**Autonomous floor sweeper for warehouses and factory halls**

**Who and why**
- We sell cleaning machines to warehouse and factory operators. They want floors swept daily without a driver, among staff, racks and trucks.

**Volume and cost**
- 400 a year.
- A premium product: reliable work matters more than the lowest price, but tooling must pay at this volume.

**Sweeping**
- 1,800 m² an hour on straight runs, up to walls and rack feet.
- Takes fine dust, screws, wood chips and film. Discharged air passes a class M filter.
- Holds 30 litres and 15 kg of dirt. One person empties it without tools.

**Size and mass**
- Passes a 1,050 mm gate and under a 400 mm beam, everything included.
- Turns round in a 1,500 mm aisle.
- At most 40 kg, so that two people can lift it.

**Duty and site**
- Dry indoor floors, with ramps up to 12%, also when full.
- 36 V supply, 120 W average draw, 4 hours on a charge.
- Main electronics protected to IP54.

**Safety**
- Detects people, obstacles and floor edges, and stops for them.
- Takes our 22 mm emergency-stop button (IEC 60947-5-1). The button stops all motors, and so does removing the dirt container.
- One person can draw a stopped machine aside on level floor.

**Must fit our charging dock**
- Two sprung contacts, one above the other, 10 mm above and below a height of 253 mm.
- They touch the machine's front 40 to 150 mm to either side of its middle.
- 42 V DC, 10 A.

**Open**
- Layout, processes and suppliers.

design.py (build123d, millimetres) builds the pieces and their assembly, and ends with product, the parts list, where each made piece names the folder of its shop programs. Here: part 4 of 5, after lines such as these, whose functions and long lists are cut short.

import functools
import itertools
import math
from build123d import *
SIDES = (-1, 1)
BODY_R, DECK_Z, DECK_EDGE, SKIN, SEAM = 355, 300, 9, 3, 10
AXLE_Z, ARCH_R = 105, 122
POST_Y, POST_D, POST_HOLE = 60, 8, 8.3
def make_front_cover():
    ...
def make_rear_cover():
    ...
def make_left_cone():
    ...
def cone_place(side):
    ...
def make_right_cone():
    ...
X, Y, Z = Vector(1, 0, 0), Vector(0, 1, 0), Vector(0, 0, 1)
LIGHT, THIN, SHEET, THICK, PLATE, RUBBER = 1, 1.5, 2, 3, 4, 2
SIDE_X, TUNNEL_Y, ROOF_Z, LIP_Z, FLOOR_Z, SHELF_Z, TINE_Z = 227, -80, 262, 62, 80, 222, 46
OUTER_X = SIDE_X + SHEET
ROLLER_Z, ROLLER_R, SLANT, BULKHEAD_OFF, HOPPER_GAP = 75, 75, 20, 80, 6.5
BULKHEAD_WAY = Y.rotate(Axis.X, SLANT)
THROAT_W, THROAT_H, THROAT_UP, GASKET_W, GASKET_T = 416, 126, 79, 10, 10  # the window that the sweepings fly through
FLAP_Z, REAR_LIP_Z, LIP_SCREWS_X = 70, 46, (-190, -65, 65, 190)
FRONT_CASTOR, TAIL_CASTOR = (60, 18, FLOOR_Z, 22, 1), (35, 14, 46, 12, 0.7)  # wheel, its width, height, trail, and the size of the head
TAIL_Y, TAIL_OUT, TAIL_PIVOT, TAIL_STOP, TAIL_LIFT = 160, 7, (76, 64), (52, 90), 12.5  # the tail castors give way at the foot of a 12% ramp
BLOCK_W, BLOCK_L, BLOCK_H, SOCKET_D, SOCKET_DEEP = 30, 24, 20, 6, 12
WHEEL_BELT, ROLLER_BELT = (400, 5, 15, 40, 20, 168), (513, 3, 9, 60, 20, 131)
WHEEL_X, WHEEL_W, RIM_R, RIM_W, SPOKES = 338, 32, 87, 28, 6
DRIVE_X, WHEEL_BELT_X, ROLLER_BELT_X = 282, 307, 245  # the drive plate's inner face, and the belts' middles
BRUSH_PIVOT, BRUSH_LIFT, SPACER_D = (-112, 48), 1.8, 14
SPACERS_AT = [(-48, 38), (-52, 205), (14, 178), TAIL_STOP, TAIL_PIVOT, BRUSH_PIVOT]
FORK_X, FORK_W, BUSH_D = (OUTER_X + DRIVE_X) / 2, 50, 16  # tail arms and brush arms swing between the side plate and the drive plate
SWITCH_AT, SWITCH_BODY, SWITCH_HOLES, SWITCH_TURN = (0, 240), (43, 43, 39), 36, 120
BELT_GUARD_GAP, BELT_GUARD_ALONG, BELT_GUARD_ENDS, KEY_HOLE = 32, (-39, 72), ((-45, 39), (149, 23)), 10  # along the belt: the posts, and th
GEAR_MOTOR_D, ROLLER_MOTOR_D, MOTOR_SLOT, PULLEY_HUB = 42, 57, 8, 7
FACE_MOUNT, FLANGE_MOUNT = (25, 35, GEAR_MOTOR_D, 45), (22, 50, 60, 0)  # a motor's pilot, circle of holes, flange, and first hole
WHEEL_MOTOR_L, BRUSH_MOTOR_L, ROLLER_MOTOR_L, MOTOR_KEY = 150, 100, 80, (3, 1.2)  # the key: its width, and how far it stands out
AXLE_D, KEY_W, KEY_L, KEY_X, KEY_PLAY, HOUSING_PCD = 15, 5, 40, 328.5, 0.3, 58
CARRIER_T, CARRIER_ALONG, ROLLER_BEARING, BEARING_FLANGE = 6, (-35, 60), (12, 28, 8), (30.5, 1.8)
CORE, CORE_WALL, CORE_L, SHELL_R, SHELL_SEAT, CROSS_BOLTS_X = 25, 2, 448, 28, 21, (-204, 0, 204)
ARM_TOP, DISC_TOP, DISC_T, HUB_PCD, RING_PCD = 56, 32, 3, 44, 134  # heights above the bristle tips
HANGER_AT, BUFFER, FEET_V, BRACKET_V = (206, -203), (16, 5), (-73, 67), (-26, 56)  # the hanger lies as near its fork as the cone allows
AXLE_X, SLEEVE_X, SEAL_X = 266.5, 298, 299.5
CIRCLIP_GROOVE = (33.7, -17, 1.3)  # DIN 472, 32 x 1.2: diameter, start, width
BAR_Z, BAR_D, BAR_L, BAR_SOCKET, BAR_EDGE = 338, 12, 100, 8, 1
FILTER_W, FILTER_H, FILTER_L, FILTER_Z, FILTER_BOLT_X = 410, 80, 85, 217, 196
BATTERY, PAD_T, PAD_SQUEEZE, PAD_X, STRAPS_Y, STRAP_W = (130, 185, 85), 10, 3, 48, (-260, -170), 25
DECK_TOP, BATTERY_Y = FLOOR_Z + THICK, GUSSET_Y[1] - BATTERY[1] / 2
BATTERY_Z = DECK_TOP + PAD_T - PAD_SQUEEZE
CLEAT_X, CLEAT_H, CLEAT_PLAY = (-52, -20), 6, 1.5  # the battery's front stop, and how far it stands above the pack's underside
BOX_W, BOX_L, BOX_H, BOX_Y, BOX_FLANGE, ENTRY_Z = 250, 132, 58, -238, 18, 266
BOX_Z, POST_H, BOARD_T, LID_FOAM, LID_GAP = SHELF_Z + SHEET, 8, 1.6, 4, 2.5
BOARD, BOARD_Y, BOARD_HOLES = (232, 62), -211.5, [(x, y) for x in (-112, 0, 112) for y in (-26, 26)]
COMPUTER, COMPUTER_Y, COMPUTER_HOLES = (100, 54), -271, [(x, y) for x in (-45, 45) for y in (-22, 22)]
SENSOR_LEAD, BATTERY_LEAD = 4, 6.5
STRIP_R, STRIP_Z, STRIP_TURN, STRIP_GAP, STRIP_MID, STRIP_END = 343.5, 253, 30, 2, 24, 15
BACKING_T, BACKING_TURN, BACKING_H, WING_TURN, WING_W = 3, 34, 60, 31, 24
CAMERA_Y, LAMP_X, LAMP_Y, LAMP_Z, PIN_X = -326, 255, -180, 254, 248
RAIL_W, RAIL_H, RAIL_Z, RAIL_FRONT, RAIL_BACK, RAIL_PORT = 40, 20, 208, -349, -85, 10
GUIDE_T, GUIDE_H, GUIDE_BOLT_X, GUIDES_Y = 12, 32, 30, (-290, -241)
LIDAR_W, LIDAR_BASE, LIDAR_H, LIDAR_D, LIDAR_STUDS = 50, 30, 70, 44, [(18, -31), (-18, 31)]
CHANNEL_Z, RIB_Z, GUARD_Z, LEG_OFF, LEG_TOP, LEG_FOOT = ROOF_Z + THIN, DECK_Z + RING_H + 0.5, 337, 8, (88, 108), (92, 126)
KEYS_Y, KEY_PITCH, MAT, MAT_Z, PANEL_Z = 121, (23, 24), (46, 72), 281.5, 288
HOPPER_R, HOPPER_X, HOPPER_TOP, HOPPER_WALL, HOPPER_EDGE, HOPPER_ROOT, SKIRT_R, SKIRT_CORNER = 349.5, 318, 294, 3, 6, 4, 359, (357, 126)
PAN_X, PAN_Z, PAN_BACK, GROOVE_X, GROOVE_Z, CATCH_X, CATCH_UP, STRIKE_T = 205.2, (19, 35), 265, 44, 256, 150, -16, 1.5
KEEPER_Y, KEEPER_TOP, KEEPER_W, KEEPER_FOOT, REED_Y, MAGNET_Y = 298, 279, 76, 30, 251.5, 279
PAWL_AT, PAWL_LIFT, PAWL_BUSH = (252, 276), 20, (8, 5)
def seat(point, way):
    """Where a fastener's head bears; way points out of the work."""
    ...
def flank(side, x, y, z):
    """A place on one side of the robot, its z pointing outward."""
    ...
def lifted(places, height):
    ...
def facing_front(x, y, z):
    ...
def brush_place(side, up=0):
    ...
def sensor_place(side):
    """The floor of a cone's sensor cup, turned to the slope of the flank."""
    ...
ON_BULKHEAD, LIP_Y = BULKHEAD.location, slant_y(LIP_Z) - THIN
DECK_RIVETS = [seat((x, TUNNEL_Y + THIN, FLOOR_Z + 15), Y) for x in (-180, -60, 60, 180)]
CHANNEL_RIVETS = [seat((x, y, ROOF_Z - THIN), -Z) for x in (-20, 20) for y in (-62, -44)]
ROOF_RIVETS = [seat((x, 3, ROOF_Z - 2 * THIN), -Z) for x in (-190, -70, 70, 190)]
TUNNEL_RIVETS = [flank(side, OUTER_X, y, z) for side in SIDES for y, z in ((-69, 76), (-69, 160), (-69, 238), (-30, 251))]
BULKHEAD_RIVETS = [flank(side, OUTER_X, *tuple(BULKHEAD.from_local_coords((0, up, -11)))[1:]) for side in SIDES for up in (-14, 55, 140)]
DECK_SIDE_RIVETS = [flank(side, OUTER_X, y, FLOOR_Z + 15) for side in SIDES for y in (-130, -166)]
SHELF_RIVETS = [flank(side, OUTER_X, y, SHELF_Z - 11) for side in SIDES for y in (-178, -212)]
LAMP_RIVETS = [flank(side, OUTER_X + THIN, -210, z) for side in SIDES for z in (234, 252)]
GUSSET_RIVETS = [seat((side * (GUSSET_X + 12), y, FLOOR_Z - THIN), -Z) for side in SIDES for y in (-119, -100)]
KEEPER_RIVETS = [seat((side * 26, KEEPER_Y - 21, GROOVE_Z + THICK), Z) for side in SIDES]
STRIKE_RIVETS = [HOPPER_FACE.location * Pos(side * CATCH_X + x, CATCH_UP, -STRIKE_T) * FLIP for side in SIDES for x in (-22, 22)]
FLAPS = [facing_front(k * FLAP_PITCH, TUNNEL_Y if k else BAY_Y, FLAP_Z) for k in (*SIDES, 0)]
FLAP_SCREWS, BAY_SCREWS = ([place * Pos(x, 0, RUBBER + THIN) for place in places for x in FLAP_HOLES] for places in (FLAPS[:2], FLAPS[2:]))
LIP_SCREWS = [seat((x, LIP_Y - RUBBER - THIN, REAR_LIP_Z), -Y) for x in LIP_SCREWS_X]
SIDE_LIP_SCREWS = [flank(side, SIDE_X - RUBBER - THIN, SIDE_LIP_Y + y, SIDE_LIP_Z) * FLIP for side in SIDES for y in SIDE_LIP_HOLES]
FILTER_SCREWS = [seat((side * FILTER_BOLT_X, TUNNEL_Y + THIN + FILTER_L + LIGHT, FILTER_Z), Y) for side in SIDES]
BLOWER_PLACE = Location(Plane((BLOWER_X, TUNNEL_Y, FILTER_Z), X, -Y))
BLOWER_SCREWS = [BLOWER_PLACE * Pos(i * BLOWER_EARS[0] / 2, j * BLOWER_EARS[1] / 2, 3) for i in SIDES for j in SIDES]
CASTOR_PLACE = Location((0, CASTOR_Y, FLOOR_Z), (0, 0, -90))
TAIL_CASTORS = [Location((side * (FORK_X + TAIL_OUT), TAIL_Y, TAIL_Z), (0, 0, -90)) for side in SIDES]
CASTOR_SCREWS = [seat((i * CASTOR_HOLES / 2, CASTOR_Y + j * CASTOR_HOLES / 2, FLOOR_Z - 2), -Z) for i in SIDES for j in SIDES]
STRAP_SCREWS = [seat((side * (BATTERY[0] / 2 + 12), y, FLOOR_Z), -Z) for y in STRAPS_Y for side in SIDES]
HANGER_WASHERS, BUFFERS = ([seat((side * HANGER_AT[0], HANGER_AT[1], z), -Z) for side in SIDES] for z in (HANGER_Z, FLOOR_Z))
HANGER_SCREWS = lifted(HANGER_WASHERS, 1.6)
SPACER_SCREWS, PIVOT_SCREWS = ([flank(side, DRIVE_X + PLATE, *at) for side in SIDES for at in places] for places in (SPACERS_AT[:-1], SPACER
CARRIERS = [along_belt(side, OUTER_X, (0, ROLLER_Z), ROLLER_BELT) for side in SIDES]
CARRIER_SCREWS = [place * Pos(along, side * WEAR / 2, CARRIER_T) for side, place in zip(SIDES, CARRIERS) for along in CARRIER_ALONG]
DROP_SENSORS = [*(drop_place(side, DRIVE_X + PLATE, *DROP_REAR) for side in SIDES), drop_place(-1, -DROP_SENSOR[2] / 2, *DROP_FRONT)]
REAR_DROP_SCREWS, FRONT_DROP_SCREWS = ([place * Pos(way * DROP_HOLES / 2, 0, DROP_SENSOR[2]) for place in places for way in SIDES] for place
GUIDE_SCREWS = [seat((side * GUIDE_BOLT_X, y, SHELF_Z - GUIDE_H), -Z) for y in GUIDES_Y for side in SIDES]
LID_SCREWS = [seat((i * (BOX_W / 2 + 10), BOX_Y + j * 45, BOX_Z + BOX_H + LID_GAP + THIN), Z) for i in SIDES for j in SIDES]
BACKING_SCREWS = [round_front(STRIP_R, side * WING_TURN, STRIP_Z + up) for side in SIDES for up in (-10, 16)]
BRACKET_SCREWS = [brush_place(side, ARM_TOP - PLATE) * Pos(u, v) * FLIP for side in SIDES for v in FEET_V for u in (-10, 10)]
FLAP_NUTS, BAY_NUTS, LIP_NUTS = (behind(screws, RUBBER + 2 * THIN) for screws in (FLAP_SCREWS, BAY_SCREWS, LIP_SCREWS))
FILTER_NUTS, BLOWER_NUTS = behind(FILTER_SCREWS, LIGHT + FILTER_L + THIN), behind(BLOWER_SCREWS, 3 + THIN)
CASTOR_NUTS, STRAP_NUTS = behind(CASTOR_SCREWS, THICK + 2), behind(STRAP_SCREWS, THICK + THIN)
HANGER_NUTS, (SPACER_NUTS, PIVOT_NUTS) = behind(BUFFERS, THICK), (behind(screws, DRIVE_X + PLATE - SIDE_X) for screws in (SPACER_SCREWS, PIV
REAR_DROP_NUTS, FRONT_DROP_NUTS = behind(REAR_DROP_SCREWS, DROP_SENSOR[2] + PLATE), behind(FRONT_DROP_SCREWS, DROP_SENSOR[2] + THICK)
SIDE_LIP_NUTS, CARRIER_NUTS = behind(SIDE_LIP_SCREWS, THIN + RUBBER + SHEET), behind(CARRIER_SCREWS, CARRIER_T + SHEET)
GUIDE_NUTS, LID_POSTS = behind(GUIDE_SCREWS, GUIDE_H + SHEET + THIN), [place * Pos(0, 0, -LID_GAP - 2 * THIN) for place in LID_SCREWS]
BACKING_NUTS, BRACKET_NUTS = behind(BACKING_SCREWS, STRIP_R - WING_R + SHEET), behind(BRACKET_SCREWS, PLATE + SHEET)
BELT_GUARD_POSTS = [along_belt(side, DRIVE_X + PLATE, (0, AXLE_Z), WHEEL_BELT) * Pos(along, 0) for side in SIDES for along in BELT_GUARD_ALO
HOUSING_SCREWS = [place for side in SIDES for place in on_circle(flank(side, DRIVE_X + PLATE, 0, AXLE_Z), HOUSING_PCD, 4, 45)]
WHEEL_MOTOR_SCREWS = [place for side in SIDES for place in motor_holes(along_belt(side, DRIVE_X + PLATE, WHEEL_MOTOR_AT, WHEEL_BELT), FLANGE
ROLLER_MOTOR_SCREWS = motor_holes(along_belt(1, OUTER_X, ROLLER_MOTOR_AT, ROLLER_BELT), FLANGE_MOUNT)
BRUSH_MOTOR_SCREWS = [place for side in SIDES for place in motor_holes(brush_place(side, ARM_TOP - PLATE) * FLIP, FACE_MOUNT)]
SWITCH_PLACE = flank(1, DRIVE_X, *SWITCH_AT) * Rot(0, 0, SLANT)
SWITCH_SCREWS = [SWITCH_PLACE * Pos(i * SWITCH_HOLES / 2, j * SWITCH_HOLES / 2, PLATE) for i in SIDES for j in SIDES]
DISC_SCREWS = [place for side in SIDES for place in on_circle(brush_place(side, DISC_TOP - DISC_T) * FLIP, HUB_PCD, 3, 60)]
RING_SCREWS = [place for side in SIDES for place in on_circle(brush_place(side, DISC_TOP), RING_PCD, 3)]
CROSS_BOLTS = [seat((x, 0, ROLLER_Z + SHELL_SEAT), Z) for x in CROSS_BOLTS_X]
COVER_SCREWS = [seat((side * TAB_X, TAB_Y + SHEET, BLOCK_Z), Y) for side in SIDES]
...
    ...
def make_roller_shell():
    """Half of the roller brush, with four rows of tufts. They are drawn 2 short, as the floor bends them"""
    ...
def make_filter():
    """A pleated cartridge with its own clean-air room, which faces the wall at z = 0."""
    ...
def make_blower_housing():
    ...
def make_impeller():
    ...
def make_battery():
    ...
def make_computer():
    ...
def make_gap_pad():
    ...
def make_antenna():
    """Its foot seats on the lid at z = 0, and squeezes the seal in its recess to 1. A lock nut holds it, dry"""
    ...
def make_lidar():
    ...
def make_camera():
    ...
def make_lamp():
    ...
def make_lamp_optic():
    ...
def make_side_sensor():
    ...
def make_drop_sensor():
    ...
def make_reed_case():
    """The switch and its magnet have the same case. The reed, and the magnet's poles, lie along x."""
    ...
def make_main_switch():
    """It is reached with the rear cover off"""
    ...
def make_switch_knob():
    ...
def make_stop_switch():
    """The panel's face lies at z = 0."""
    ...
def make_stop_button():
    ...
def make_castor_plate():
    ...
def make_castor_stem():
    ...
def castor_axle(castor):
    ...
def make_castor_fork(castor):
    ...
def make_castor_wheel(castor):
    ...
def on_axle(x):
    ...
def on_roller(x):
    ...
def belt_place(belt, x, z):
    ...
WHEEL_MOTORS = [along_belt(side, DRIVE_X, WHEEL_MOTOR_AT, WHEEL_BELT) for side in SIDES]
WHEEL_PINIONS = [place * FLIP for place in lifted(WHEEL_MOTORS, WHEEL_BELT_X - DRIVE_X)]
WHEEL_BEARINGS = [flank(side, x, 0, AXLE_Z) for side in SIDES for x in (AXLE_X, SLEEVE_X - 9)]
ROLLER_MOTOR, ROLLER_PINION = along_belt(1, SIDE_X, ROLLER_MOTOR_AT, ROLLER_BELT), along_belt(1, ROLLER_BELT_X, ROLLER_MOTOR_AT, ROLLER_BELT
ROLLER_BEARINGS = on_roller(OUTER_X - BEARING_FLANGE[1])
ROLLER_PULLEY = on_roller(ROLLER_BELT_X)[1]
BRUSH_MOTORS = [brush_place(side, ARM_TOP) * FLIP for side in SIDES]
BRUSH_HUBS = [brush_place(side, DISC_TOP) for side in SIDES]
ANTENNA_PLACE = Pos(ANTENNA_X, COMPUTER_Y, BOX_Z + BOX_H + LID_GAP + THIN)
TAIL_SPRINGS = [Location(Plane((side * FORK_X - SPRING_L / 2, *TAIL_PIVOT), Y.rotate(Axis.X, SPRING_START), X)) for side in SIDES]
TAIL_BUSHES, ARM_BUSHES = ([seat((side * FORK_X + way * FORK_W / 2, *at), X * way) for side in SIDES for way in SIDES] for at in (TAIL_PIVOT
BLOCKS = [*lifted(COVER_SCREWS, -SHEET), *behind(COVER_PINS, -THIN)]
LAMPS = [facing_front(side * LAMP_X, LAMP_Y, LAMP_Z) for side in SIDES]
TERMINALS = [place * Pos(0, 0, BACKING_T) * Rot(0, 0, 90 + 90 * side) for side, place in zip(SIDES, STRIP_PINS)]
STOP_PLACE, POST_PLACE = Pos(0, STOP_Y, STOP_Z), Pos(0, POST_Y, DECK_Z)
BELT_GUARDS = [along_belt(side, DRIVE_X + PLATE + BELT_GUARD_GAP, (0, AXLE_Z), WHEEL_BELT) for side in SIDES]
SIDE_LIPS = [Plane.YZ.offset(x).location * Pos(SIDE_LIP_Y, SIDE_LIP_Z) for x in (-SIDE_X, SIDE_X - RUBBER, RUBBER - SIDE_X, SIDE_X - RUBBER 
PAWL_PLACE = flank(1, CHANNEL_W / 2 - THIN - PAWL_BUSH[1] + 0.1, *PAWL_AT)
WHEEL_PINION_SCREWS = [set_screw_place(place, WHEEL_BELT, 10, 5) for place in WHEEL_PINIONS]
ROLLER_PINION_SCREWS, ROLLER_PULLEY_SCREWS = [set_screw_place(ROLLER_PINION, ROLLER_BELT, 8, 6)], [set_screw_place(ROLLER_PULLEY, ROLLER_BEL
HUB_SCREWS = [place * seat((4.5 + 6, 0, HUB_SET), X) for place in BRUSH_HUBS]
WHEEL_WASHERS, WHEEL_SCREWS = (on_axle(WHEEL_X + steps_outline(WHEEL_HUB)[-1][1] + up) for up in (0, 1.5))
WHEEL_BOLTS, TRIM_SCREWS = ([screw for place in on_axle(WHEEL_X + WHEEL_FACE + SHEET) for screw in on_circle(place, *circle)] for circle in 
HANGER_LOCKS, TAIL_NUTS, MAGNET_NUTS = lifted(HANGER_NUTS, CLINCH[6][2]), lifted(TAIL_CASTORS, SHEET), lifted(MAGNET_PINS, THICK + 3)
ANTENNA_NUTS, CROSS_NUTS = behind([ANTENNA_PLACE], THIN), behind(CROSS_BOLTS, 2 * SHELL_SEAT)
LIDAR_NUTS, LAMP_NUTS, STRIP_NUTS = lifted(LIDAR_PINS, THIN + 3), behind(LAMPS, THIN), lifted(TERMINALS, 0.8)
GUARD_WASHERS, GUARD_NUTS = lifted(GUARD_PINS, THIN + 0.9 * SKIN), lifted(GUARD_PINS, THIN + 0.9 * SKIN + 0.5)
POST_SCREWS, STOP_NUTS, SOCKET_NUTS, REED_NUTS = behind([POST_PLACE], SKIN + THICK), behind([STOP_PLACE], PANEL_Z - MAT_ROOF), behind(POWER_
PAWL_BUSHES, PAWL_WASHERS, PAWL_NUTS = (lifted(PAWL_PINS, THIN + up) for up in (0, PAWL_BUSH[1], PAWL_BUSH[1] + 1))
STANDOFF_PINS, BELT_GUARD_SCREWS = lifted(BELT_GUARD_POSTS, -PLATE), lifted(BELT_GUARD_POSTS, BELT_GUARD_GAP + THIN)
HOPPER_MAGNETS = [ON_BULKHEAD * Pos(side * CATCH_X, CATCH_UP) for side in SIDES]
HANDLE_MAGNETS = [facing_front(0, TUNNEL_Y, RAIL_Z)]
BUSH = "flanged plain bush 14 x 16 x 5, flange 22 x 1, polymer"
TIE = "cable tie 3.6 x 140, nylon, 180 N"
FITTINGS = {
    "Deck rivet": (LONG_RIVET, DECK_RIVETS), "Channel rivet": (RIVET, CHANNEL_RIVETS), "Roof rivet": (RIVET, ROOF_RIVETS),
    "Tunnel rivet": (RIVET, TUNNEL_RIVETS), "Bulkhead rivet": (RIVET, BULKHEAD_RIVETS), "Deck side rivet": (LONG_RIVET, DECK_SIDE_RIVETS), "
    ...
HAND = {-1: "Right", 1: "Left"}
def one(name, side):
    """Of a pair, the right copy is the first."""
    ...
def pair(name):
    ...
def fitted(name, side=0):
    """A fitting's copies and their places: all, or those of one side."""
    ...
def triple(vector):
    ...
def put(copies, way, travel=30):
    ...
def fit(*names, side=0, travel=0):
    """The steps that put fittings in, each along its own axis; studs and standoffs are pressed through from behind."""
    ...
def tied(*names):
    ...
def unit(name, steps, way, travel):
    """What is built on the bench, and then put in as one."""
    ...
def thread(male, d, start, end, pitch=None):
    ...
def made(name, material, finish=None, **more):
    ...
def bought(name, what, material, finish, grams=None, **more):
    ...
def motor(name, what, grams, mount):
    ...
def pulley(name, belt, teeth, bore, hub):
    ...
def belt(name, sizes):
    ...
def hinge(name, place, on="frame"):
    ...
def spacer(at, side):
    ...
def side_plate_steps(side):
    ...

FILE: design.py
def wheel_drive_steps(side):
    out, name, first = X * side, HAND[side].lower(), 2 * SIDES.index(side) + 1
    rings = lambda k: [f"Wheel bearing inner ring-{k}", f"Wheel bearing outer ring-{k}"]
    axle = [{"put": [one("Axle", side)]}, put(rings(first), -out, 12), put(rings(first + 1), out, 70)]
    hub = [{"put": [one("Axle housing", side)]}, *unit(f"{name} axle", axle, -out, 90), put(one("Circlip", side), -out, 6), put(one("Shaft seal", side), out, 60), put(one("Seal sleeve", side), out, 60)]
    switch = [put(["Main switch-1", "Main switch shaft-1"], -X), *fit("Switch screw"), put("Main switch knob-1", X)]
    drive = [{"put": [one("Drive plate", side)]}, *fit("Rear drop nut", "Standoff stud", side=side), *unit(f"{name} hub", hub, -out, 90), *fit("Housing screw", side=side), put(one("Axle key", side), Y, 8),
             put([one("Wheel motor", side), one("Wheel motor shaft", side)], -out, 45), put(one("Wheel pulley", side), out, 60), put(one("Wheel pinion", side), out, 32), *fit("Wheel pinion screw", side=side),
             {"put": [one("Wheel belt", side)], "in_place": "wound"}, *fit("Wheel motor screw", "Belt guard standoff", side=side), put(one("Belt guard", side), out, 65), *fit("Belt guard screw", side=side),
             put(one("Drop sensor", side), out), *fit("Rear drop screw", side=side, travel=18), *(switch if side > 0 else [])]
    tail = [{"put": [one("Tail arm", side)]}, *fit("Tail bush", side=side), put([one(f"Tail castor {part}", side) for part in ("stem", "fork", "wheel")], -Z), *fit("Tail nut", side=side),
            put(one("Tail spring", side), Z, 70), *(put(spacer(at, side), out, 60) for at in (TAIL_PIVOT, TAIL_STOP))]
    return [put([spacer(at, side) for at in SPACERS_AT[:3]], out), *unit(f"{name} tail", tail, out, 60), *unit(f"{name} drive", drive, out, 170), *fit("Spacer screw", side=side, travel=70)]


def brush_drive_steps(side):
    up, name = Plane(brush_place(side)).z_dir, HAND[side].lower()
    sensor = Plane(sensor_place(side)).z_dir
    bracket = [{"put": [one("Cone bracket", side)]}, *fit("Bracket nut", side=side)]
    cone = [{"put": [f"{HAND[side]} cone-1"]}, put(one("Sensor cup", side), sensor, 40), put(one("Side sensor", side), sensor, 45), *unit(f"{name} bracket", bracket, -up, 150)]
    arm = [{"put": [f"{HAND[side]} brush arm-1"]}, *fit("Arm bush", side=side), put(spacer(BRUSH_PIVOT, side), X * side, 60), put([one("Brush motor", side), one("Brush motor shaft", side)], up, 35), *fit("Brush motor screw", side=side),
           put(one("Brush hub", side), -up), *fit("Hub screw", side=side), *unit(f"{name} cone", cone, up, 160), *fit("Bracket screw", side=side)]
    return [*fit("Buffer", side=side), {"group": f"{name} brush drive", "steps": arm}, {"put": [f"@{name} brush drive"], "path": [[0, -40, 0], [0, 0, -160]]}, *fit("Pivot screw", side=side, travel=70),
            *fit("Hanger washer", "Hanger screw", side=side, travel=32), {"put": [one("Hanger lock nut", side)], "path": [[0, 0, 15], [-50 * side, 0, 0], [0, 0, 200]]}]


def brush_steps(side):
    up = Plane(brush_place(side)).z_dir
    brush = [{"put": [one("Side brush", side)]}, put(one("Brush disc", side), up), *fit("Brush screw", side=side)]
    return [*unit(f"{HAND[side].lower()} brush", brush, -up, 40), *fit("Disc screw", side=side)]


def wheel_steps(side):
    wheel = [{"put": [one("Wheel", side)]}, {"put": [one("Tyre", side)], "in_place": "poured"}, put(one("Wheel hub", side), -X * side), put(one("Wheel trim", side), X * side), *fit("Wheel bolt", "Trim screw", side=side)]
    return [*unit(f"{HAND[side].lower()} wheel", wheel, X * side, 40), *fit("Wheel washer", "Wheel screw", side=side)]

def assembly_order():
    first = lambda copy: {"put": [copy]}
    keypad = [first("Keypad housing-1"), put("Keymat-1", -Z, 40), put("Keypad board-1", -Z, 40), *fit("Keypad screw"), put(["Stop switch-1", "Stop button-1"], Z), *fit("Stop nut", travel=55)]
    roller = [first("Roller core-1"), put("Drive stub-1", X, 45), put("Idle stub-1", -X, 45), put("Roller shell-1", Z), put("Roller shell-2", -Z), *fit("Cross bolt", travel=55), *fit("Cross nut")]
    handle = [first("Handle rail-1"), put("Handle stop-1", Y), *fit("Rail screw")]
    box = [first("Electrical box-1"), *fit("Guide nut", "Lid standoff", "Board standoff", "Grommet"), put("Control board-1", Z, 60), put("Gap pad-1", Z, 60), put("Navigation computer-1", Z, 60),
           *fit("Board screw", "Socket seal", "Power socket", "Signal socket"), *fit("Socket nut", travel=9)]
    box_lid = [first("Box lid-1"), put("Box gasket-1", -Z), *fit("Antenna seal"), put("Antenna-1", Z), *fit("Antenna nut")]
    bay = [first("Litter bay-1"), *fit("Bay nut"), put("Front flap-3", -Y), put("Flap strip-3", -Y), *fit("Bay screw")]
    shelf = [first("Shelf-1"), *fit("Backing nut"), put("Camera-1", -Y), *fit("Camera screw"), *unit("box", box, Z, 60), put(["Left gusset-1", "Right gusset-1"], -Z), put(pair("Handle guide"), -Z), *fit("Guide screw", travel=45),
             *unit("handle", handle, Y, 220)]
    strips = [first("Strip backing-1")]
    for side, place in zip(SIDES, STRIP_PINS):
        strips += [*unit(f"strip {SIDES.index(side) + 1}", [first(one("Charging strip", side)), *fit("Strip stud", side=side)], -Plane(place).z_dir, 15), *fit("Strip sleeve", "Ring terminal", "Strip nut", side=side)]
    lamps = [step for side in SIDES for step in unit(f"{HAND[side].lower()} lamp bracket", [first(f"{HAND[side]} lamp bracket-1"), *fit("Cover pin", side=side)], X * side, 20)]
    cover = [first("Front cover-1"), put([f"Cover block-{k + 1}" for k in range(len(BLOCKS))], -Z), *fit("Cover insert"),
             *unit("guard", [first("Lidar guard-1"), *fit("Guard stud")], Z, 20), *fit("Guard washer", "Guard nut")]
    lid = [first("Rear cover-1"), put("Handle foot-1", -Z), *unit("T-handle", [first("Handle post-1"), put("Handle bar-1", Z)], Z, 20), *fit("Post screw")]
    hopper = [first("Hopper-1"), put(pair("Strike"), -BULKHEAD_WAY), *unit("keeper", [first("Keeper-1"), *fit("Magnet stud"), put("Reed magnet-1", Z), *fit("Magnet nut")], Z, 30), *fit("Strike rivet", "Keeper rivet")]
    straps = [step for k in (1, 2) for step in unit(f"strap {k}", [first(f"Battery strap-{k}"), put([f"Strap nut-{2 * k - j}" for j in (0, 1)], Z, 14)], Z, 160)]
    over = CLEAT_H + 0.5
    battery = {"put": ["Battery-1"], "path": [[0, -CLEAT_PLAY / 2, over], [0, -320, 0]], "aside": {copy: [0, 0, over] for copy in (*pair("Battery strap"), *fitted("Strap nut"))}}
    return [
        first("Tunnel-1"), *fit("Flap nut", "Filter nut", "Blower nut"),
        *unit("deck", [first("Deck-1"), *fit("Castor nut", "Hanger nut", "Front drop nut"), put("Drop sensor-3", -X), *fit("Front drop screw", travel=18)], -Y, 30), *fit("Deck rivet"),
        *unit("channel", [first("Top channel-1"), *fit("Lidar stud", "Reed stud", "Pawl stud"), *unit("keypad", keypad, Z, 30), *fit("Panel screw"), put("Reed switch-1", Z), *fit("Reed nut")], Z, 30), *fit("Channel rivet"),
        *unit("bulkhead", [first("Bulkhead-1"), *fit("Lip nut")], -Z, 30), *fit("Roof rivet"),
        *side_plate_steps(-1), *side_plate_steps(1), *fit("Tunnel rivet", "Bulkhead rivet", "Deck side rivet"),
        put("Rear lip-1", -Z, 60), put("Clamp strip-1", -Z, 60), *fit("Lip screw"), put(pair("Front flap"), -Z, 80), put(pair("Flap strip"), -Z), *fit("Flap screw"),
        put(["Castor plate-1", "Castor fork-1", "Castor wheel-1"], -Z), *fit("Castor screw"),
        put("Hopper gasket-1", BULKHEAD_WAY), *fit("Hopper magnet", "Handle magnet"),
        *unit("roller", roller, -Z, 150),
        *(step for side in SIDES for step in (put([one("Roller bearing inner ring", side), one("Roller bearing outer ring", side)], X * side, 40), put(one("Bearing carrier", side), X * side, 40))),
        *fit("Carrier screw"),
        *(put(one(name, side), -X * side, 6) for name in ("Side lip", "Side strip") for side in SIDES), *fit("Side lip screw", travel=9), put(["Roller motor-1", "Roller motor shaft-1"], -X, 35),
        put("Roller pulley-1", X), *fit("Roller pulley screw"), put("Roller pinion-1", X), *fit("Roller pinion screw"), {"put": ["Roller belt-1"], "in_place": "wound"}, *fit("Roller motor screw"),
        *wheel_drive_steps(-1), *wheel_drive_steps(1), *brush_drive_steps(-1), *brush_drive_steps(1),
        put(["Blower housing-1", "Impeller-1"], -Y), *fit("Blower screw"),
        {"put": ["Filter-1"], "path": [[0, 5, 0], [0, 0, -26], [0, 160, 0]]}, put("Deflector-1", Y, 160), *fit("Filter screw", travel=95),
        put(pair("Battery pad"), Z), *straps, *unit("shelf", shelf, Z, 190), *fit("Shelf rivet"), *unit("litter bay", bay, -Z, 70), *fit("Gusset rivet"),
        *unit("charging strips", strips, -Y, 30), *fit("Backing screw"), *unit("lid", box_lid, Z, 30), *fit("Lid screw"),
        *lamps, *fit("Lamp bracket rivet"), *(put([one("Lamp", side), one("Lamp optic", side)], -Y, 15) for side in SIDES), *fit("Lamp nut"),
        put("Lidar-1", Z), *fit("Lidar nut"), put("Lidar collar-1", Z, 45),
        *tied("Lead tie", "Deck tie"), *wheel_steps(-1), *wheel_steps(1), battery, *fit("Strap screw"), *tied("Battery lead tie"), *brush_steps(-1), *brush_steps(1),
        *fit("Power plug", "Signal plug", travel=12),
        {"group": "front cover", "steps": cover}, {"put": ["@front cover"], "path": [[0, -13, 0], [0, 0, 60], [0, -25, 0], [0, 0, 200]]}, *fit("Cover screw"), put("Grip plate-1", -Y), *fit("Grip screw", travel=18),
        *unit("hopper", hopper, Y, 300), *fit("Pawl bush"), put("Pawl-1", -X, 14), *fit("Pawl washer", "Pawl nut"), *unit("rear cover", lid, Z, 260)]


def side_bodies(side):
    name, first = HAND[side].lower(), 2 * SIDES.index(side) + 1
    each = lambda *names: [copy for piece in names for copy in (fitted(piece, side) if piece in FITTINGS else [one(piece, side)])]
    return {f"{name} wheel": [*each("Wheel", "Tyre", "Wheel hub", "Wheel trim", "Wheel bolt", "Trim screw", "Axle", "Axle key", "Seal sleeve", "Wheel pulley", "Wheel washer", "Wheel screw"), *(f"Wheel bearing inner ring-{first + k}" for k in (0, 1))],
            f"{name} wheel motor": each("Wheel motor shaft", "Wheel pinion", "Wheel pinion screw"),
            f"{name} side brush": each("Brush motor shaft", "Brush hub", "Hub screw", "Brush disc", "Disc screw", "Side brush", "Brush screw"),
            f"{name} brush arm": [f"{HAND[side]} brush arm-1", f"{HAND[side]} cone-1",
                                  *each("Arm bush", "Brush motor", "Brush motor screw", "Cone bracket", "Bracket screw", "Bracket nut", "Sensor cup", "Side sensor")],
            f"{name} tail arm": each("Tail arm", "Tail bush", "Tail castor stem", "Tail nut"), f"{name} tail swivel": each("Tail castor fork"), f"{name} tail wheel": each("Tail castor wheel")}


def side_joints(side):
    name, k = HAND[side].lower(), SIDES.index(side)
    across = lambda place: seat(place.position, X)
    return [hinge(f"{name} wheel", across(on_axle(WHEEL_X)[k])), hinge(f"{name} wheel motor", across(WHEEL_PINIONS[k])),
            {**hinge(f"{name} brush arm", seat((side * FORK_X, *BRUSH_PIVOT), -X)), "range": [0, BRUSH_LIFT]}, hinge(f"{name} side brush", BRUSH_HUBS[k], f"{name} brush arm"),
            {**hinge(f"{name} tail arm", seat((side * FORK_X, *TAIL_PIVOT), X)), "range": [0, TAIL_LIFT]},
            hinge(f"{name} tail swivel", TAIL_CASTORS[k], f"{name} tail arm"), hinge(f"{name} tail wheel", TAIL_CASTORS[k] * castor_axle(TAIL_CASTOR), f"{name} tail swivel")]


def side_stops(side):
    name = HAND[side].lower()
    return [*({"joint": f"{name} brush arm", "at": at, "between": [f"{HAND[side]} brush arm-1", one(stop, side)]} for at, stop in ((0, "Hanger washer"), (BRUSH_LIFT, "Buffer"))),
            *({"joint": f"{name} tail arm", "at": at, "between": [one("Tail arm", side), spacer(TAIL_STOP, side)]} for at in (0, TAIL_LIFT))]


def tail_spring(side):
    place, (first, _, second) = Plane(TAIL_SPRINGS[SIDES.index(side)]), spring_path()
    return {"copy": one("Tail spring", side), "from": ["frame", triple(place.from_local_coords(first @ 0))], "to": [f"{HAND[side].lower()} tail arm", triple(place.from_local_coords(second @ 1))]}


def side_joins(side):
    first = 2 * SIDES.index(side) + 1
    both = lambda a, b, how: [one(a, side), one(b, side), how]
    cone, stub = f"{HAND[side]} cone-1", "Drive stub-1" if side > 0 else "Idle stub-1"
    return [both("Tyre", "Wheel", "overmould"), both("Shaft seal", "Axle housing", "press"),
            *([f"Wheel bearing inner ring-{first + k}", one("Axle", side), "press"] for k in (0, 1)),
            [one("Roller bearing inner ring", side), stub, "press"], [one("Cone bracket", side), cone, "glue"], [one("Sensor cup", side), cone, "glue"], both("Side sensor", "Sensor cup", "glue"),
            both("Strip stud", "Charging strip", "weld"), [one("Charging strip", side), "Strip backing-1", "glue"], *([one(pad, side), "Deck-1", "glue"] for pad in ("Battery pad", "Buffer")), [one("Hopper magnet", side), "Bulkhead-1", "glue"],
            *([f"Cover block-{first + k}", "Front cover-1", "glue"] for k in (0, 1)),
            *([copy, one("Drive plate", side), "tie"] for name in ("Lead tie", "Battery lead tie") for copy in fitted(name, side))]


def sweep(seconds, metres):
    return {"roll": 1000 * metres, "left side brush": -540 * seconds, "right side brush": 540 * seconds, "roller": -1440 * seconds, "blower": 1800 * seconds}


BLUE, STAINLESS, FREE_STAINLESS, SHEET_ALUMINIUM, BAR_ALUMINIUM = "#0a6fc2", "stainless steel 304", "stainless steel 303", "aluminium 5052-H32", "aluminium 6061-T6"
SPRING_STEEL = "stainless spring steel 301"
# Stainless sheet takes the hardened self-clinching nuts and studs that are sold for it
HARD_STAINLESS, STAINLESS_HOSTS = "stainless steel 420", ("Tunnel", "Litter bay", "Bulkhead", "side plate", "Deck", "Battery strap", "Top channel", "Lidar guard", "Keeper")
CASTOR, SMALL_CASTOR = "swivel castor 60 mm, polyurethane tread, 80 high, plate 60 x 60, 70 kg", "swivel castor 35 mm, polyurethane tread, 46 high, stem M8 x 12, 25 kg"
MAIN_SWITCH = "rotary cam switch RUN-0-PUSH, 48 V DC 20 A, four-hole front mounting 36 x 36, with knob"
BLOWER, LAMP, STOP = "brushless motor with radial fan and CAN driver, 36 V 40 W, 6000 rpm, sealed to IP65", "LED signal lamp 12 V 3 W", "emergency stop button 22 mm, 40 mm head, low, twist release, 2 NC"

if __name__ == "__main__":
    assembly = Compound(children=[
        Location() * make_tunnel(),  # Tunnel-1
        Location() * make_left_side_plate(),  # Left side plate-1
        Location() * make_right_side_plate(),  # Right side plate-1
        Location() * make_bulkhead(),  # Bulkhead-1
        Location() * make_deflector(),  # Deflector-1
        Location() * make_deck(),  # Deck-1
        Location() * make_left_gusset(),  # Left gusset-1
        Location() * make_right_gusset(),  # Right gusset-1
        Location() * make_shelf(),  # Shelf-1
        Location() * make_top_channel(),  # Top channel-1
        Location() * make_litter_bay(),  # Litter bay-1
        *[place * make_front_flap() for place in FLAPS],  # Front flap
        *[place * make_flap_strip() for place in lifted(FLAPS, RUBBER)],  # Flap strip
        facing_front(0, LIP_Y, REAR_LIP_Z) * make_rear_lip(),  # Rear lip-1
        facing_front(0, LIP_Y - RUBBER, REAR_LIP_Z) * make_clamp_strip(),  # Clamp strip-1
        *[place * make_side_lip() for place in SIDE_LIPS[:2]],  # Side lip
        *[place * make_side_strip() for place in SIDE_LIPS[2:]],  # Side strip
        CASTOR_PLACE * make_castor_plate(),  # Castor plate-1
        CASTOR_PLACE * make_castor_fork(FRONT_CASTOR),  # Castor fork-1
        CASTOR_PLACE * castor_axle(FRONT_CASTOR) * make_castor_wheel(FRONT_CASTOR),  # Castor wheel-1
        *[Pos(side * FORK_X, 0, 0) * make_tail_arm() for side in SIDES],  # Tail arm
        *[place * make_tail_spring() for place in TAIL_SPRINGS],  # Tail spring
        *[place * make_castor_stem() for place in TAIL_CASTORS],  # Tail castor stem
        *[place * make_castor_fork(TAIL_CASTOR) for place in TAIL_CASTORS],  # Tail castor fork
        *[place * castor_axle(TAIL_CASTOR) * make_castor_wheel(TAIL_CASTOR) for place in TAIL_CASTORS],  # Tail castor wheel
        *[place * make_drop_sensor() for place in DROP_SENSORS],  # Drop sensor

        Location() * make_front_cover(),  # Front cover-1
        Location() * make_rear_cover(),  # Rear cover-1
        *[place * make_cover_block() for place in BLOCKS],  # Cover block
        POST_PLACE * make_handle_post(),  # Handle post-1
        Location(Plane((0, POST_Y, BAR_Z), Y, X)) * make_handle_bar(),  # Handle bar-1
        Pos(0, 0, DECK_Z - SKIN) * make_handle_foot(),  # Handle foot-1
        Location() * make_hopper(),  # Hopper-1
        Location() * make_keeper(),  # Keeper-1
        PAWL_PLACE * make_pawl(),  # Pawl-1
        Pos(0, REED_Y, CHANNEL_Z) * make_reed_case(),  # Reed switch-1
        Location((0, MAGNET_Y, GROOVE_Z + THICK), (0, 0, 180)) * make_reed_case(),  # Reed magnet-1
        *[place * make_strike() for place in lifted(HOPPER_MAGNETS, HOPPER_GAP - STRIKE_T)],  # Strike
        ON_BULKHEAD * Pos(0, THROAT_UP) * make_hopper_gasket(),  # Hopper gasket-1

        *[Plane.YZ.offset(x).location * make_drive_plate() for x in (-DRIVE_X - PLATE, DRIVE_X)],  # Drive plate
        *[flank(side, OUTER_X, *at) * make_spacer() for side in SIDES for at in SPACERS_AT],  # Spacer
        *[place * make_axle_housing() for place in on_axle(DRIVE_X)],  # Axle housing
        *[place * make_axle() for place in on_axle(AXLE_X)],  # Axle
        *[place * make_bearing_ring(AXLE_D, 20.4, 9) for place in WHEEL_BEARINGS],  # Wheel bearing inner ring
        *[place * make_bearing_ring(20.6, 32, 9) for place in WHEEL_BEARINGS],  # Wheel bearing outer ring
        *[place * make_circlip() for place in on_axle(DRIVE_X + CIRCLIP_GROOVE[1])],  # Circlip
        *[place * make_shaft_seal() for place in on_axle(SEAL_X)],  # Shaft seal
        *[place * make_seal_sleeve() for place in on_axle(SLEEVE_X)],  # Seal sleeve
        *[place * make_key() for place in on_axle(KEY_X)],  # Axle key
        *[place * make_pulley(WHEEL_BELT, WHEEL_BELT[3], AXLE_D, 36) for place in on_axle(WHEEL_BELT_X)],  # Wheel pulley
        *[place * make_pulley(WHEEL_BELT, WHEEL_BELT[4], 10, 24) for place in WHEEL_PINIONS],  # Wheel pinion
        *[belt_place(WHEEL_BELT, side * WHEEL_BELT_X, AXLE_Z) * make_belt(WHEEL_BELT) for side in SIDES],  # Wheel belt
        *[place * make_motor(GEAR_MOTOR_D, WHEEL_MOTOR_L, 10, FLANGE_MOUNT) for place in WHEEL_MOTORS],  # Wheel motor
        *[place * make_motor_shaft(10, 34, keyed=True) for place in WHEEL_MOTORS],  # Wheel motor shaft
        *[place * make_belt_guard() for place in BELT_GUARDS],  # Belt guard
        *[place * make_wheel_hub() for place in on_axle(WHEEL_X)],  # Wheel hub
        *[place * make_wheel() for place in on_axle(WHEEL_X)],  # Wheel
        *[place * make_wheel_trim() for place in on_axle(WHEEL_X + WHEEL_FACE)],  # Wheel trim
        *[place * make_tyre() for place in on_axle(WHEEL_X)],  # Tyre

        Pos(0, 0, ROLLER_Z) * make_roller_core(),  # Roller core-1
        on_roller(CORE_L / 2)[1] * make_drive_stub(),  # Drive stub-1
        on_roller(CORE_L / 2)[0] * make_idle_stub(),  # Idle stub-1
        *[Location((0, 0, ROLLER_Z), (turn, 0, 0)) * make_roller_shell() for turn in (0, 180)],  # Roller shell
        *[place * make_bearing_ring(ROLLER_BEARING[0], 17.1, ROLLER_BEARING[2]) for place in ROLLER_BEARINGS],  # Roller bearing inner ring
        *[place * make_bearing_ring(17.3, *ROLLER_BEARING[1:], BEARING_FLANGE) for place in ROLLER_BEARINGS],  # Roller bearing outer ring
        *[place * make_bearing_carrier() for place in CARRIERS],  # Bearing carrier
        ROLLER_PULLEY * make_pulley(ROLLER_BELT, ROLLER_BELT[3], 10, 30),  # Roller pulley-1
        ROLLER_PINION * make_pulley(ROLLER_BELT, ROLLER_BELT[4], 8, 20),  # Roller pinion-1
        belt_place(ROLLER_BELT, ROLLER_BELT_X, ROLLER_Z) * make_belt(ROLLER_BELT),  # Roller belt-1
        ROLLER_MOTOR * make_motor(ROLLER_MOTOR_D, ROLLER_MOTOR_L, 8, FLANGE_MOUNT),  # Roller motor-1
        ROLLER_MOTOR * make_motor_shaft(8, 25),  # Roller motor shaft-1

        brush_place(1, ARM_TOP) * make_left_brush_arm(),  # Left brush arm-1
        brush_place(-1, ARM_TOP) * make_right_brush_arm(),  # Right brush arm-1
        cone_place(1) * make_left_cone(),  # Left cone-1
        cone_place(-1) * make_right_cone(),  # Right cone-1
        *[brush_place(side, ARM_TOP) * make_cone_bracket() for side in SIDES],  # Cone bracket
        *[sensor_place(side) * make_sensor_cup() for side in SIDES],  # Sensor cup
        *[sensor_place(side) * make_side_sensor() for side in SIDES],  # Side sensor
        *[place * make_motor(GEAR_MOTOR_D, BRUSH_MOTOR_L, 10, FACE_MOUNT) for place in BRUSH_MOTORS],  # Brush motor
        *[place * make_motor_shaft(10, 27) for place in BRUSH_MOTORS],  # Brush motor shaft
        *[place * make_brush_hub() for place in BRUSH_HUBS],  # Brush hub
        *[place * make_brush_disc() for place in BRUSH_HUBS],  # Brush disc
        *[brush_place(side) * make_side_brush() for side in SIDES],  # Side brush

        Location(Plane((0, TUNNEL_Y + THIN, FILTER_Z), -X, Y)) * make_filter(),  # Filter-1
        BLOWER_PLACE * make_blower_housing(),  # Blower housing-1
        BLOWER_PLACE * make_impeller(),  # Impeller-1
        Pos(0, BATTERY_Y, BATTERY_Z) * make_battery(),  # Battery-1
        *[Pos(side * PAD_X, sum(STRAPS_Y) / 2, DECK_TOP) * make_battery_pad() for side in SIDES],  # Battery pad
        *[Pos(0, y, DECK_TOP) * make_battery_strap() for y in STRAPS_Y],  # Battery strap
        Location() * make_electrical_box(),  # Electrical box-1
        Pos(0, BOX_Y, BOX_Z + BOX_H - (LID_FOAM - LID_GAP) / 2) * make_box_gasket(),  # Box gasket-1
        Pos(0, BOX_Y, BOX_Z + BOX_H + LID_GAP) * make_box_lid(),  # Box lid-1
        Pos(0, BOARD_Y, BOX_Z + POST_H) * make_control_board(),  # Control board-1
        Pos(0, COMPUTER_Y, BOX_Z + POST_H) * make_computer(),  # Navigation computer-1
        Pos(0, COMPUTER_Y, BOX_Z + THIN) * make_gap_pad(),  # Gap pad-1
        SWITCH_PLACE * make_main_switch(),  # Main switch-1
        SWITCH_PLACE * make_ring(0, 6, 32, -12),  # Main switch shaft-1
        SWITCH_PLACE * make_switch_knob(),  # Main switch knob-1
        ANTENNA_PLACE * make_antenna(),  # Antenna-1

        Pos(0, 0, STRIP_Z) * make_strip_backing(),  # Strip backing-1
        *[Location((0, 0, STRIP_Z), (0, turn, 0)) * make_charging_strip() for turn in (180, 0)],  # Charging strip
        facing_front(0, CAMERA_Y, STRIP_Z) * make_camera(),  # Camera-1
        Location() * make_left_lamp_bracket(),  # Left lamp bracket-1
        Location() * make_right_lamp_bracket(),  # Right lamp bracket-1
        *[place * make_lamp() for place in LAMPS],  # Lamp
        *[place * make_lamp_optic() for place in LAMPS],  # Lamp optic
        facing_front(0, RAIL_BACK, RAIL_Z) * make_handle_rail(),  # Handle rail-1
        *[facing_front(0, y, SHELF_Z) * make_handle_guide() for y in GUIDES_Y],  # Handle guide
        facing_front(0, RAIL_BACK + SHEET, RAIL_Z) * make_handle_stop(),  # Handle stop-1
        Location() * make_grip_plate(),  # Grip plate-1

        Pos(0, 0, CHANNEL_Z) * make_lidar(),  # Lidar-1
        Pos(0, 0, CHANNEL_Z + LIDAR_BASE) * make_lidar_collar(),  # Lidar collar-1
        Location() * make_lidar_guard(),  # Lidar guard-1
        Location() * make_keypad_housing(),  # Keypad housing-1
        Pos(0, KEYS_Y, MAT_Z) * make_keymat(),  # Keymat-1
        Pos(0, KEYS_Y, MAT_Z - BOARD_T) * make_keypad_board(),  # Keypad board-1
        STOP_PLACE * make_stop_switch(),  # Stop switch-1
        STOP_PLACE * make_stop_button(),  # Stop button-1

        *[place * make_rivet(THIN + THICK, 10) for place in DECK_RIVETS],  # Deck rivet
        *[place * make_rivet(2 * THIN) for place in CHANNEL_RIVETS],  # Channel rivet
        *[place * make_rivet(2 * THIN) for place in ROOF_RIVETS],  # Roof rivet
        *[place * make_rivet(THIN + SHEET) for place in TUNNEL_RIVETS],  # Tunnel rivet
        *[place * make_rivet(THIN + SHEET) for place in BULKHEAD_RIVETS],  # Bulkhead rivet
        *[place * make_rivet(SHEET + THICK, 10) for place in DECK_SIDE_RIVETS],  # Deck side rivet
        *[place * make_rivet(2 * SHEET) for place in SHELF_RIVETS],  # Shelf rivet
        *[place * make_rivet(THIN + SHEET) for place in LAMP_RIVETS],  # Lamp bracket rivet
        *[place * make_rivet(THIN + THICK + SHEET, 12) for place in GUSSET_RIVETS],  # Gusset rivet

        *[place * make_rivet(HOPPER_WALL + STRIKE_T, 10) for place in STRIKE_RIVETS],  # Strike rivet
        *[place * make_rivet(HOPPER_WALL + THICK, 10) for place in KEEPER_RIVETS],  # Keeper rivet
        *[place * make_button_screw(4, 8) for place in FLAP_SCREWS],  # Flap screw
        *[place * make_clinch_nut(4) for place in FLAP_NUTS],  # Flap nut
        *[place * make_button_screw(4, 8) for place in BAY_SCREWS],  # Bay screw
        *[place * make_clinch_nut(4) for place in BAY_NUTS],  # Bay nut
        *[place * make_button_screw(4, 8) for place in LIP_SCREWS],  # Lip screw
        *[place * make_clinch_nut(4) for place in LIP_NUTS],  # Lip nut
        *[place * make_button_screw(4, 8) for place in SIDE_LIP_SCREWS],  # Side lip screw
        *[place * make_clinch_nut(4) for place in SIDE_LIP_NUTS],  # Side lip nut
        *[place * make_thumb_screw(5, 90) for place in FILTER_SCREWS],  # Filter screw
        *[place * make_clinch_nut(5) for place in FILTER_NUTS],  # Filter nut
        *[place * make_button_screw(4, 8) for place in BLOWER_SCREWS],  # Blower screw
        *[place * make_clinch_nut(4) for place in BLOWER_NUTS],  # Blower nut
        *[place * make_button_screw(6, 10) for place in CASTOR_SCREWS],  # Castor screw
        *[place * make_clinch_nut(6) for place in CASTOR_NUTS],  # Castor nut
        *[place * make_button_screw(4, 8) for place in STRAP_SCREWS],  # Strap screw
        *[place * make_clinch_nut(4) for place in STRAP_NUTS],  # Strap nut
        *[place * make_cap_screw(6, 30) for place in HANGER_SCREWS],  # Hanger screw
        *[place * make_ring(6.4, 12, 1.6) for place in HANGER_WASHERS],  # Hanger washer
        *[place * make_clinch_nut(6) for place in HANGER_NUTS],  # Hanger nut
        *[place * make_nut(6) for place in HANGER_LOCKS],  # Hanger lock nut
        *[place * make_ring(6.4, *BUFFER) for place in BUFFERS],  # Buffer
        *[place * make_cap_screw(6, 65) for place in PIVOT_SCREWS],  # Pivot screw
        *[place * make_clinch_nut(6) for place in PIVOT_NUTS],  # Pivot nut
        *[place * make_bush() for place in ARM_BUSHES],  # Arm bush
        *[place * make_cap_screw(6, 65) for place in SPACER_SCREWS],  # Spacer screw
        *[place * make_clinch_nut(6) for place in SPACER_NUTS],  # Spacer nut
        *[place * make_nut(4, 7, BELT_GUARD_GAP) for place in BELT_GUARD_POSTS],  # Belt guard standoff
        *[place * make_ring(0, 4, 12) for place in STANDOFF_PINS],  # Standoff stud
        *[place * make_button_screw(4, 8) for place in BELT_GUARD_SCREWS],  # Belt guard screw
        *[place * make_button_screw(5, 12) for place in CARRIER_SCREWS],  # Carrier screw
        *[place * make_clinch_nut(5) for place in CARRIER_NUTS],  # Carrier nut
        *[place * make_bush() for place in TAIL_BUSHES],  # Tail bush
        *[place * make_lock_nut(8) for place in TAIL_NUTS],  # Tail nut
        *[place * make_button_screw(4, 10) for place in SWITCH_SCREWS],  # Switch screw
        *[place * make_button_screw(3, 16) for place in REAR_DROP_SCREWS],  # Rear drop screw
        *[place * make_clinch_nut(3) for place in REAR_DROP_NUTS],  # Rear drop nut
        *[place * make_button_screw(3, 16) for place in FRONT_DROP_SCREWS],  # Front drop screw
        *[place * make_clinch_nut(3) for place in FRONT_DROP_NUTS],  # Front drop nut
        *[place * make_cap_screw(4, 40) for place in GUIDE_SCREWS],  # Guide screw
        *[place * make_clinch_nut(4) for place in GUIDE_NUTS],  # Guide nut
        *[place * make_button_screw(4, 6) for place in LID_SCREWS],  # Lid screw
        *[place * make_ring(4, LID_POST_D, THIN + LID_GAP) for place in LID_POSTS],  # Lid standoff
        *[place * make_button_screw(3, 6) for place in BOARD_SCREWS],  # Board screw
        *[place * make_ring(3, 4.2, POST_H) for place in BOARD_POSTS],  # Board standoff
        *[place * make_button_screw(4, 8) for place in BACKING_SCREWS],  # Backing screw
        *[place * make_clinch_nut(4) for place in BACKING_NUTS],  # Backing nut
        *[place * make_button_screw(4, 10) for place in BRACKET_SCREWS],  # Bracket screw
        *[place * make_clinch_nut(4) for place in BRACKET_NUTS],  # Bracket nut
        *[place * make_button_screw(5, 12) for place in HOUSING_SCREWS],  # Housing screw
        *[place * make_button_screw(4, 10) for place in WHEEL_MOTOR_SCREWS],  # Wheel motor screw
        *[place * make_button_screw(4, 8) for place in ROLLER_MOTOR_SCREWS],  # Roller motor screw
        *[place * make_button_screw(4, 10) for place in BRUSH_MOTOR_SCREWS],  # Brush motor screw
        *[place * make_button_screw(6, 12) for place in WHEEL_SCREWS],  # Wheel screw
        *[place * make_ring(6.4, 25, 1.5) for place in WHEEL_WASHERS],  # Wheel washer
        *[place * make_button_screw(5, 12) for place in WHEEL_BOLTS],  # Wheel bolt
        *[place * make_tapping_screw(2.9, 9.5) for place in TRIM_SCREWS],  # Trim screw
        *[place * make_set_screw(4, 5) for place in WHEEL_PINION_SCREWS],  # Wheel pinion screw
        *[place * make_set_screw(4, 6) for place in ROLLER_PINION_SCREWS],  # Roller pinion screw
        *[place * make_set_screw(4, 10) for place in ROLLER_PULLEY_SCREWS],  # Roller pulley screw
        *[place * make_set_screw(5, 6) for place in HUB_SCREWS],  # Hub screw
        *[place * make_button_screw(5, 12) for place in DISC_SCREWS],  # Disc screw
        *[place * make_tapping_screw(3.5, 13) for place in RING_SCREWS],  # Brush screw
        *[place * make_cap_screw(5, 50) for place in CROSS_BOLTS],  # Cross bolt
        *[place * make_lock_nut(5) for place in CROSS_NUTS],  # Cross nut
        *[place * make_button_screw(5, 10) for place in COVER_SCREWS],  # Cover screw
        *[place * make_ring(5, SOCKET_D, 10, -10) for place in BLOCKS[:2]],  # Cover insert
        *[place * make_ring(0, 5, 12) for place in COVER_PINS],  # Cover pin
        *[place * make_button_screw(5, 12) for place in RAIL_SCREWS],  # Rail screw
        *[place * make_button_screw(5, 16) for place in GRIP_SCREWS],  # Grip screw
        *[place * make_button_screw(3, 6) for place in CAMERA_SCREWS],  # Camera screw
        *[place * make_tapping_screw(3.5, 13) for place in PANEL_SCREWS],  # Panel screw
        *[place * make_tapping_screw(2.2, 6.5) for place in KEYPAD_SCREWS],  # Keypad screw
        *[place * make_ring(0, 3, 10) for place in LIDAR_PINS],  # Lidar stud
        *[place * make_lock_nut(3) for place in LIDAR_NUTS],  # Lidar nut
        *[place * make_ring(0, 3, 10) for place in GUARD_PINS],  # Guard stud
        *[place * make_ring(3.2, 7, 0.5) for place in GUARD_WASHERS],  # Guard washer
        *[place * make_lock_nut(3) for place in GUARD_NUTS],  # Guard nut
        *[place * make_ring(0, 4, 10) for place in STRIP_PINS],  # Strip stud
        *[place * make_ring(4.3, STRIP_SLEEVE, BACKING_T) for place in STRIP_PINS],  # Strip sleeve
        *[place * make_ring_terminal() for place in TERMINALS],  # Ring terminal
        *[place * make_lock_nut(4) for place in STRIP_NUTS],  # Strip nut
        *[place * make_button_screw(5, 12) for place in POST_SCREWS],  # Post screw
        *[place * make_ring(0, 3, 10) for place in REED_PINS],  # Reed stud
        *[place * make_lock_nut(3) for place in REED_NUTS],  # Reed nut
        *[place * make_ring(0, 4, 15) for place in PAWL_PINS],  # Pawl stud
        *[place * make_ring(4.3, *PAWL_BUSH) for place in PAWL_BUSHES],  # Pawl bush
        *[place * make_ring(4.3, 12, 1) for place in PAWL_WASHERS],  # Pawl washer
        *[place * make_lock_nut(4) for place in PAWL_NUTS],  # Pawl nut
        *[place * make_nut(12) for place in LAMP_NUTS],  # Lamp nut
        *[place * make_nut(12) for place in ANTENNA_NUTS],  # Antenna nut
        ANTENNA_PLACE * make_ring(*ANTENNA_SEAL),  # Antenna seal-1
        *[place * make_nut(22) for place in STOP_NUTS],  # Stop nut
        *[place * make_ring(0, 20, 5) for place in HOPPER_MAGNETS],  # Hopper magnet
        *[place * make_ring(0, 10, 3) for place in HANDLE_MAGNETS],  # Handle magnet
        *[place * make_ring(0, 3, 12) for place in MAGNET_PINS],  # Magnet stud
        *[place * make_lock_nut(3) for place in MAGNET_NUTS],  # Magnet nut
        *[place * make_socket() for place in POWER_SOCKETS],  # Power socket
        *[place * make_socket() for place in SIGNAL_SOCKETS],  # Signal socket
        *[place * make_plug(True) for place in POWER_SOCKETS],  # Power plug
        *[place * make_plug(False) for place in SIGNAL_SOCKETS],  # Signal plug
        *[place * make_nut(16) for place in SOCKET_NUTS],  # Socket nut
        *[place * make_ring(*SOCKET_SEAL) for place in POWER_SOCKETS + SIGNAL_SOCKETS],  # Socket seal
        *[place * make_grommet() for place in GROMMETS],  # Grommet
        *[place * make_cable_tie(PLATE) for place in PLATE_TIES[:-1]],  # Lead tie
        PLATE_TIES[-1] * make_cable_tie(PLATE, BATTERY_LEAD),  # Battery lead tie-1
        DECK_TIES[0] * make_cable_tie(THICK),  # Deck tie-1
    ])

    product = {
        "name": "Autonomous industrial floor sweeper",
        "yearly": 400,
        "pieces": {
            **{name: {"bought": entry[0]} for name, entry in FITTINGS.items()},
            **{name: {"bought": entry[0], "material": metal, "finish": metal, "set": True} for name, entry in FITTINGS.items() for metal in ("stainless steel", "aluminium") if f"dome, {metal}" in entry[0]},
            **{name: {"bought": entry[0], "material": HARD_STAINLESS, "finish": "stainless steel"} for name, entry in FITTINGS.items() if entry[-1] in STAINLESS_HOSTS},
            **{name: {"bought": TIE, "material": "PA6", "finish": "black plastic", "flexible": True} for name, entry in FITTINGS.items() if entry[0] == TIE},
            **made("Front cover", "ABS", f"{BLUE} plastic"), **made("Rear cover", "ABS", f"{BLUE} plastic"), **made("Cover block", "ABS", "black plastic"),
            **made("Left cone", "ABS", "black plastic"), **made("Right cone", "ABS", "black plastic"), **made("Hopper", "HDPE", "black plastic"),
            **made("Tunnel", STAINLESS, "black paint"), **made("Left side plate", STAINLESS, "black paint"), **made("Right side plate", STAINLESS, "black paint"), **made("Bulkhead", STAINLESS, "black paint"),
            **made("Left gusset", STAINLESS, "black paint"), **made("Right gusset", STAINLESS, "black paint"), **made("Keeper", STAINLESS), **made("Pawl", STAINLESS), **made("Handle foot", STAINLESS),
            **made("Deflector", STAINLESS), **made("Litter bay", STAINLESS), **made("Flap strip", STAINLESS), **made("Clamp strip", STAINLESS), **made("Side strip", STAINLESS), **made("Battery strap", STAINLESS, "black paint"), **made("Charging strip", STAINLESS),
            **made("Deck", STAINLESS, "black paint"), **made("Top channel", STAINLESS, "black paint"), **made("Lidar guard", STAINLESS, "black paint"), **made("Grip plate", STAINLESS, f"{BLUE} paint"),
            **made("Shelf", SHEET_ALUMINIUM, "black anodised"), **made("Drive plate", SHEET_ALUMINIUM, "black anodised"), **made("Brush disc", SHEET_ALUMINIUM),
            **made("Left brush arm", SHEET_ALUMINIUM, "black anodised"), **made("Right brush arm", SHEET_ALUMINIUM, "black anodised"), **made("Belt guard", SHEET_ALUMINIUM, "black anodised"), **made("Cone bracket", SHEET_ALUMINIUM, "black anodised"),
            **made("Left lamp bracket", SHEET_ALUMINIUM, "black anodised"), **made("Right lamp bracket", SHEET_ALUMINIUM, "black anodised"),
            **made("Electrical box", SHEET_ALUMINIUM, "black anodised"), **made("Box lid", SHEET_ALUMINIUM, "black anodised"), **made("Wheel trim", SHEET_ALUMINIUM, "black anodised"),
            **made("Tail arm", STAINLESS, "black paint"), **made("Tail spring", SPRING_STEEL, "stainless steel"),
            **made("Strike", "galvanised steel DX51D", "zinc steel"), **made("Handle stop", "galvanised steel DX51D", "zinc steel"),
            **made("Front flap", "rubber NBR", "black rubber"), **made("Rear lip", "rubber NBR", "black rubber"), **made("Side lip", "rubber NBR", "black rubber"),
            **made("Box gasket", "foam", "black rubber"), **made("Battery pad", "foam", "black rubber"), **made("Hopper gasket", "foam", "black rubber"),
            **made("Strip backing", "ABS", "black plastic"), **made("Lidar collar", "ABS", "black plastic"),
            **made("Keypad housing", "PA12", "black plastic"), **made("Sensor cup", "PA12", "black plastic"), **made("Keymat", "silicone", "light grey plastic"),
            **made("Wheel", "PA6-GF30", "#2a2928 plastic"), **made("Tyre", "rubber", "#4c555c plastic"),
            **made("Handle guide", "acetal (POM)", "black plastic"),
            **made("Axle", FREE_STAINLESS), **made("Seal sleeve", FREE_STAINLESS), **made("Drive stub", FREE_STAINLESS), **made("Idle stub", FREE_STAINLESS),
            **made("Axle housing", BAR_ALUMINIUM), **made("Spacer", BAR_ALUMINIUM, "black anodised"), **made("Bearing carrier", SHEET_ALUMINIUM), **made("Wheel hub", BAR_ALUMINIUM), **made("Brush hub", BAR_ALUMINIUM),
            **made("Roller core", "aluminium 6063-T6"), **made("Handle rail", "aluminium 6063-T6"),
            **made("Handle post", "mild steel S235", f"{BLUE} paint"), **made("Handle bar", "mild steel S235", f"{BLUE} paint"),
            **made("Control board", "FR4", "green"), **made("Keypad board", "FR4", "green"),
            **motor("Wheel motor", "brushless planetary gear motor 42 mm, 36 V 50 W, 25:1, 130 rpm, 2.8 N m, sealed to IP65, with flange, keyed shaft, power-off brake with release input, encoder and CAN driver", 1000, FLANGE_MOUNT),
            **motor("Brush motor", "brushless planetary gear motor 42 mm, 36 V 25 W, 33:1, 100 rpm, 1.8 N m, sealed to IP65, with Hall encoder and CAN driver", 560, FACE_MOUNT),
            **motor("Roller motor", "brushless motor 57 mm, 36 V 90 W, 2400 rpm, 0.36 N m, sealed to IP65, with flange, Hall encoder and CAN driver", 860, FLANGE_MOUNT),
            **pulley("Wheel pulley", WHEEL_BELT, WHEEL_BELT[3], AXLE_D, 36), **pulley("Wheel pinion", WHEEL_BELT, WHEEL_BELT[4], 10, 24), **belt("Wheel belt", WHEEL_BELT),
            **pulley("Roller pulley", ROLLER_BELT, ROLLER_BELT[3], 10, 30), **pulley("Roller pinion", ROLLER_BELT, ROLLER_BELT[4], 8, 20), **belt("Roller belt", ROLLER_BELT),
            **{f"{axis} bearing {ring} ring": {"bought": f"sealed ball bearing {size}", "material": "steel", "finish": "steel"}
               for axis, size in (("Wheel", "6002-2RS, 15 x 32 x 9"), ("Roller", "F6001-2RS, flanged, 12 x 28 x 8")) for ring in ("inner", "outer")},
            **bought("Circlip", "bore circlip DIN 472 32 x 1.2, groove 33.7 x 1.3", "spring steel", "blackened steel", flexible=True),
            **bought("Shaft seal", "radial shaft seal 18 x 30 x 7, NBR", "rubber NBR", "black rubber"), **bought("Axle key", "parallel key DIN 6885 A 5 x 5 x 40", "steel", "steel"),
            **bought("Castor plate", CASTOR, "zinc steel", "blackened steel", 86), **bought("Castor fork", CASTOR, "zinc steel", "blackened steel", 100), **bought("Castor wheel", CASTOR, "polyurethane", "black rubber", 48),
            **bought("Tail castor stem", SMALL_CASTOR, "zinc steel", "blackened steel", 20, threads=[thread(True, 8, Z * 0, Z * 12, 1.25)]),
            **bought("Tail castor fork", SMALL_CASTOR, "zinc steel", "blackened steel", 38), **bought("Tail castor wheel", SMALL_CASTOR, "polyurethane", "black rubber", 14),
            **{name: {"bought": BUSH, "material": "acetal (POM)", "finish": "dark grey plastic"} for name in ("Arm bush", "Tail bush")}, **bought("Buffer", FITTINGS["Buffer"][0], "rubber", "black rubber"),
            **bought("Filter screw", FITTINGS["Filter screw"][0], "stainless steel", "stainless steel", threads=[thread(True, 5, Z * 0, Z * -90)]),
            **bought("Main switch", MAIN_SWITCH, "PA6", "dark grey plastic", 90, threads=[thread(False, 4, at, at - Z * 10) for at in (Vector(i, j) * (SWITCH_HOLES / 2) for i in SIDES for j in SIDES)]),
            **bought("Main switch shaft", MAIN_SWITCH, "steel", "steel"), **bought("Main switch knob", MAIN_SWITCH, "PA6", "#c0182e plastic"),
            **bought("Drop sensor", "optical distance switch with background suppression, 12 V 0.2 W, IP67", "PBT", "black plastic", 8),
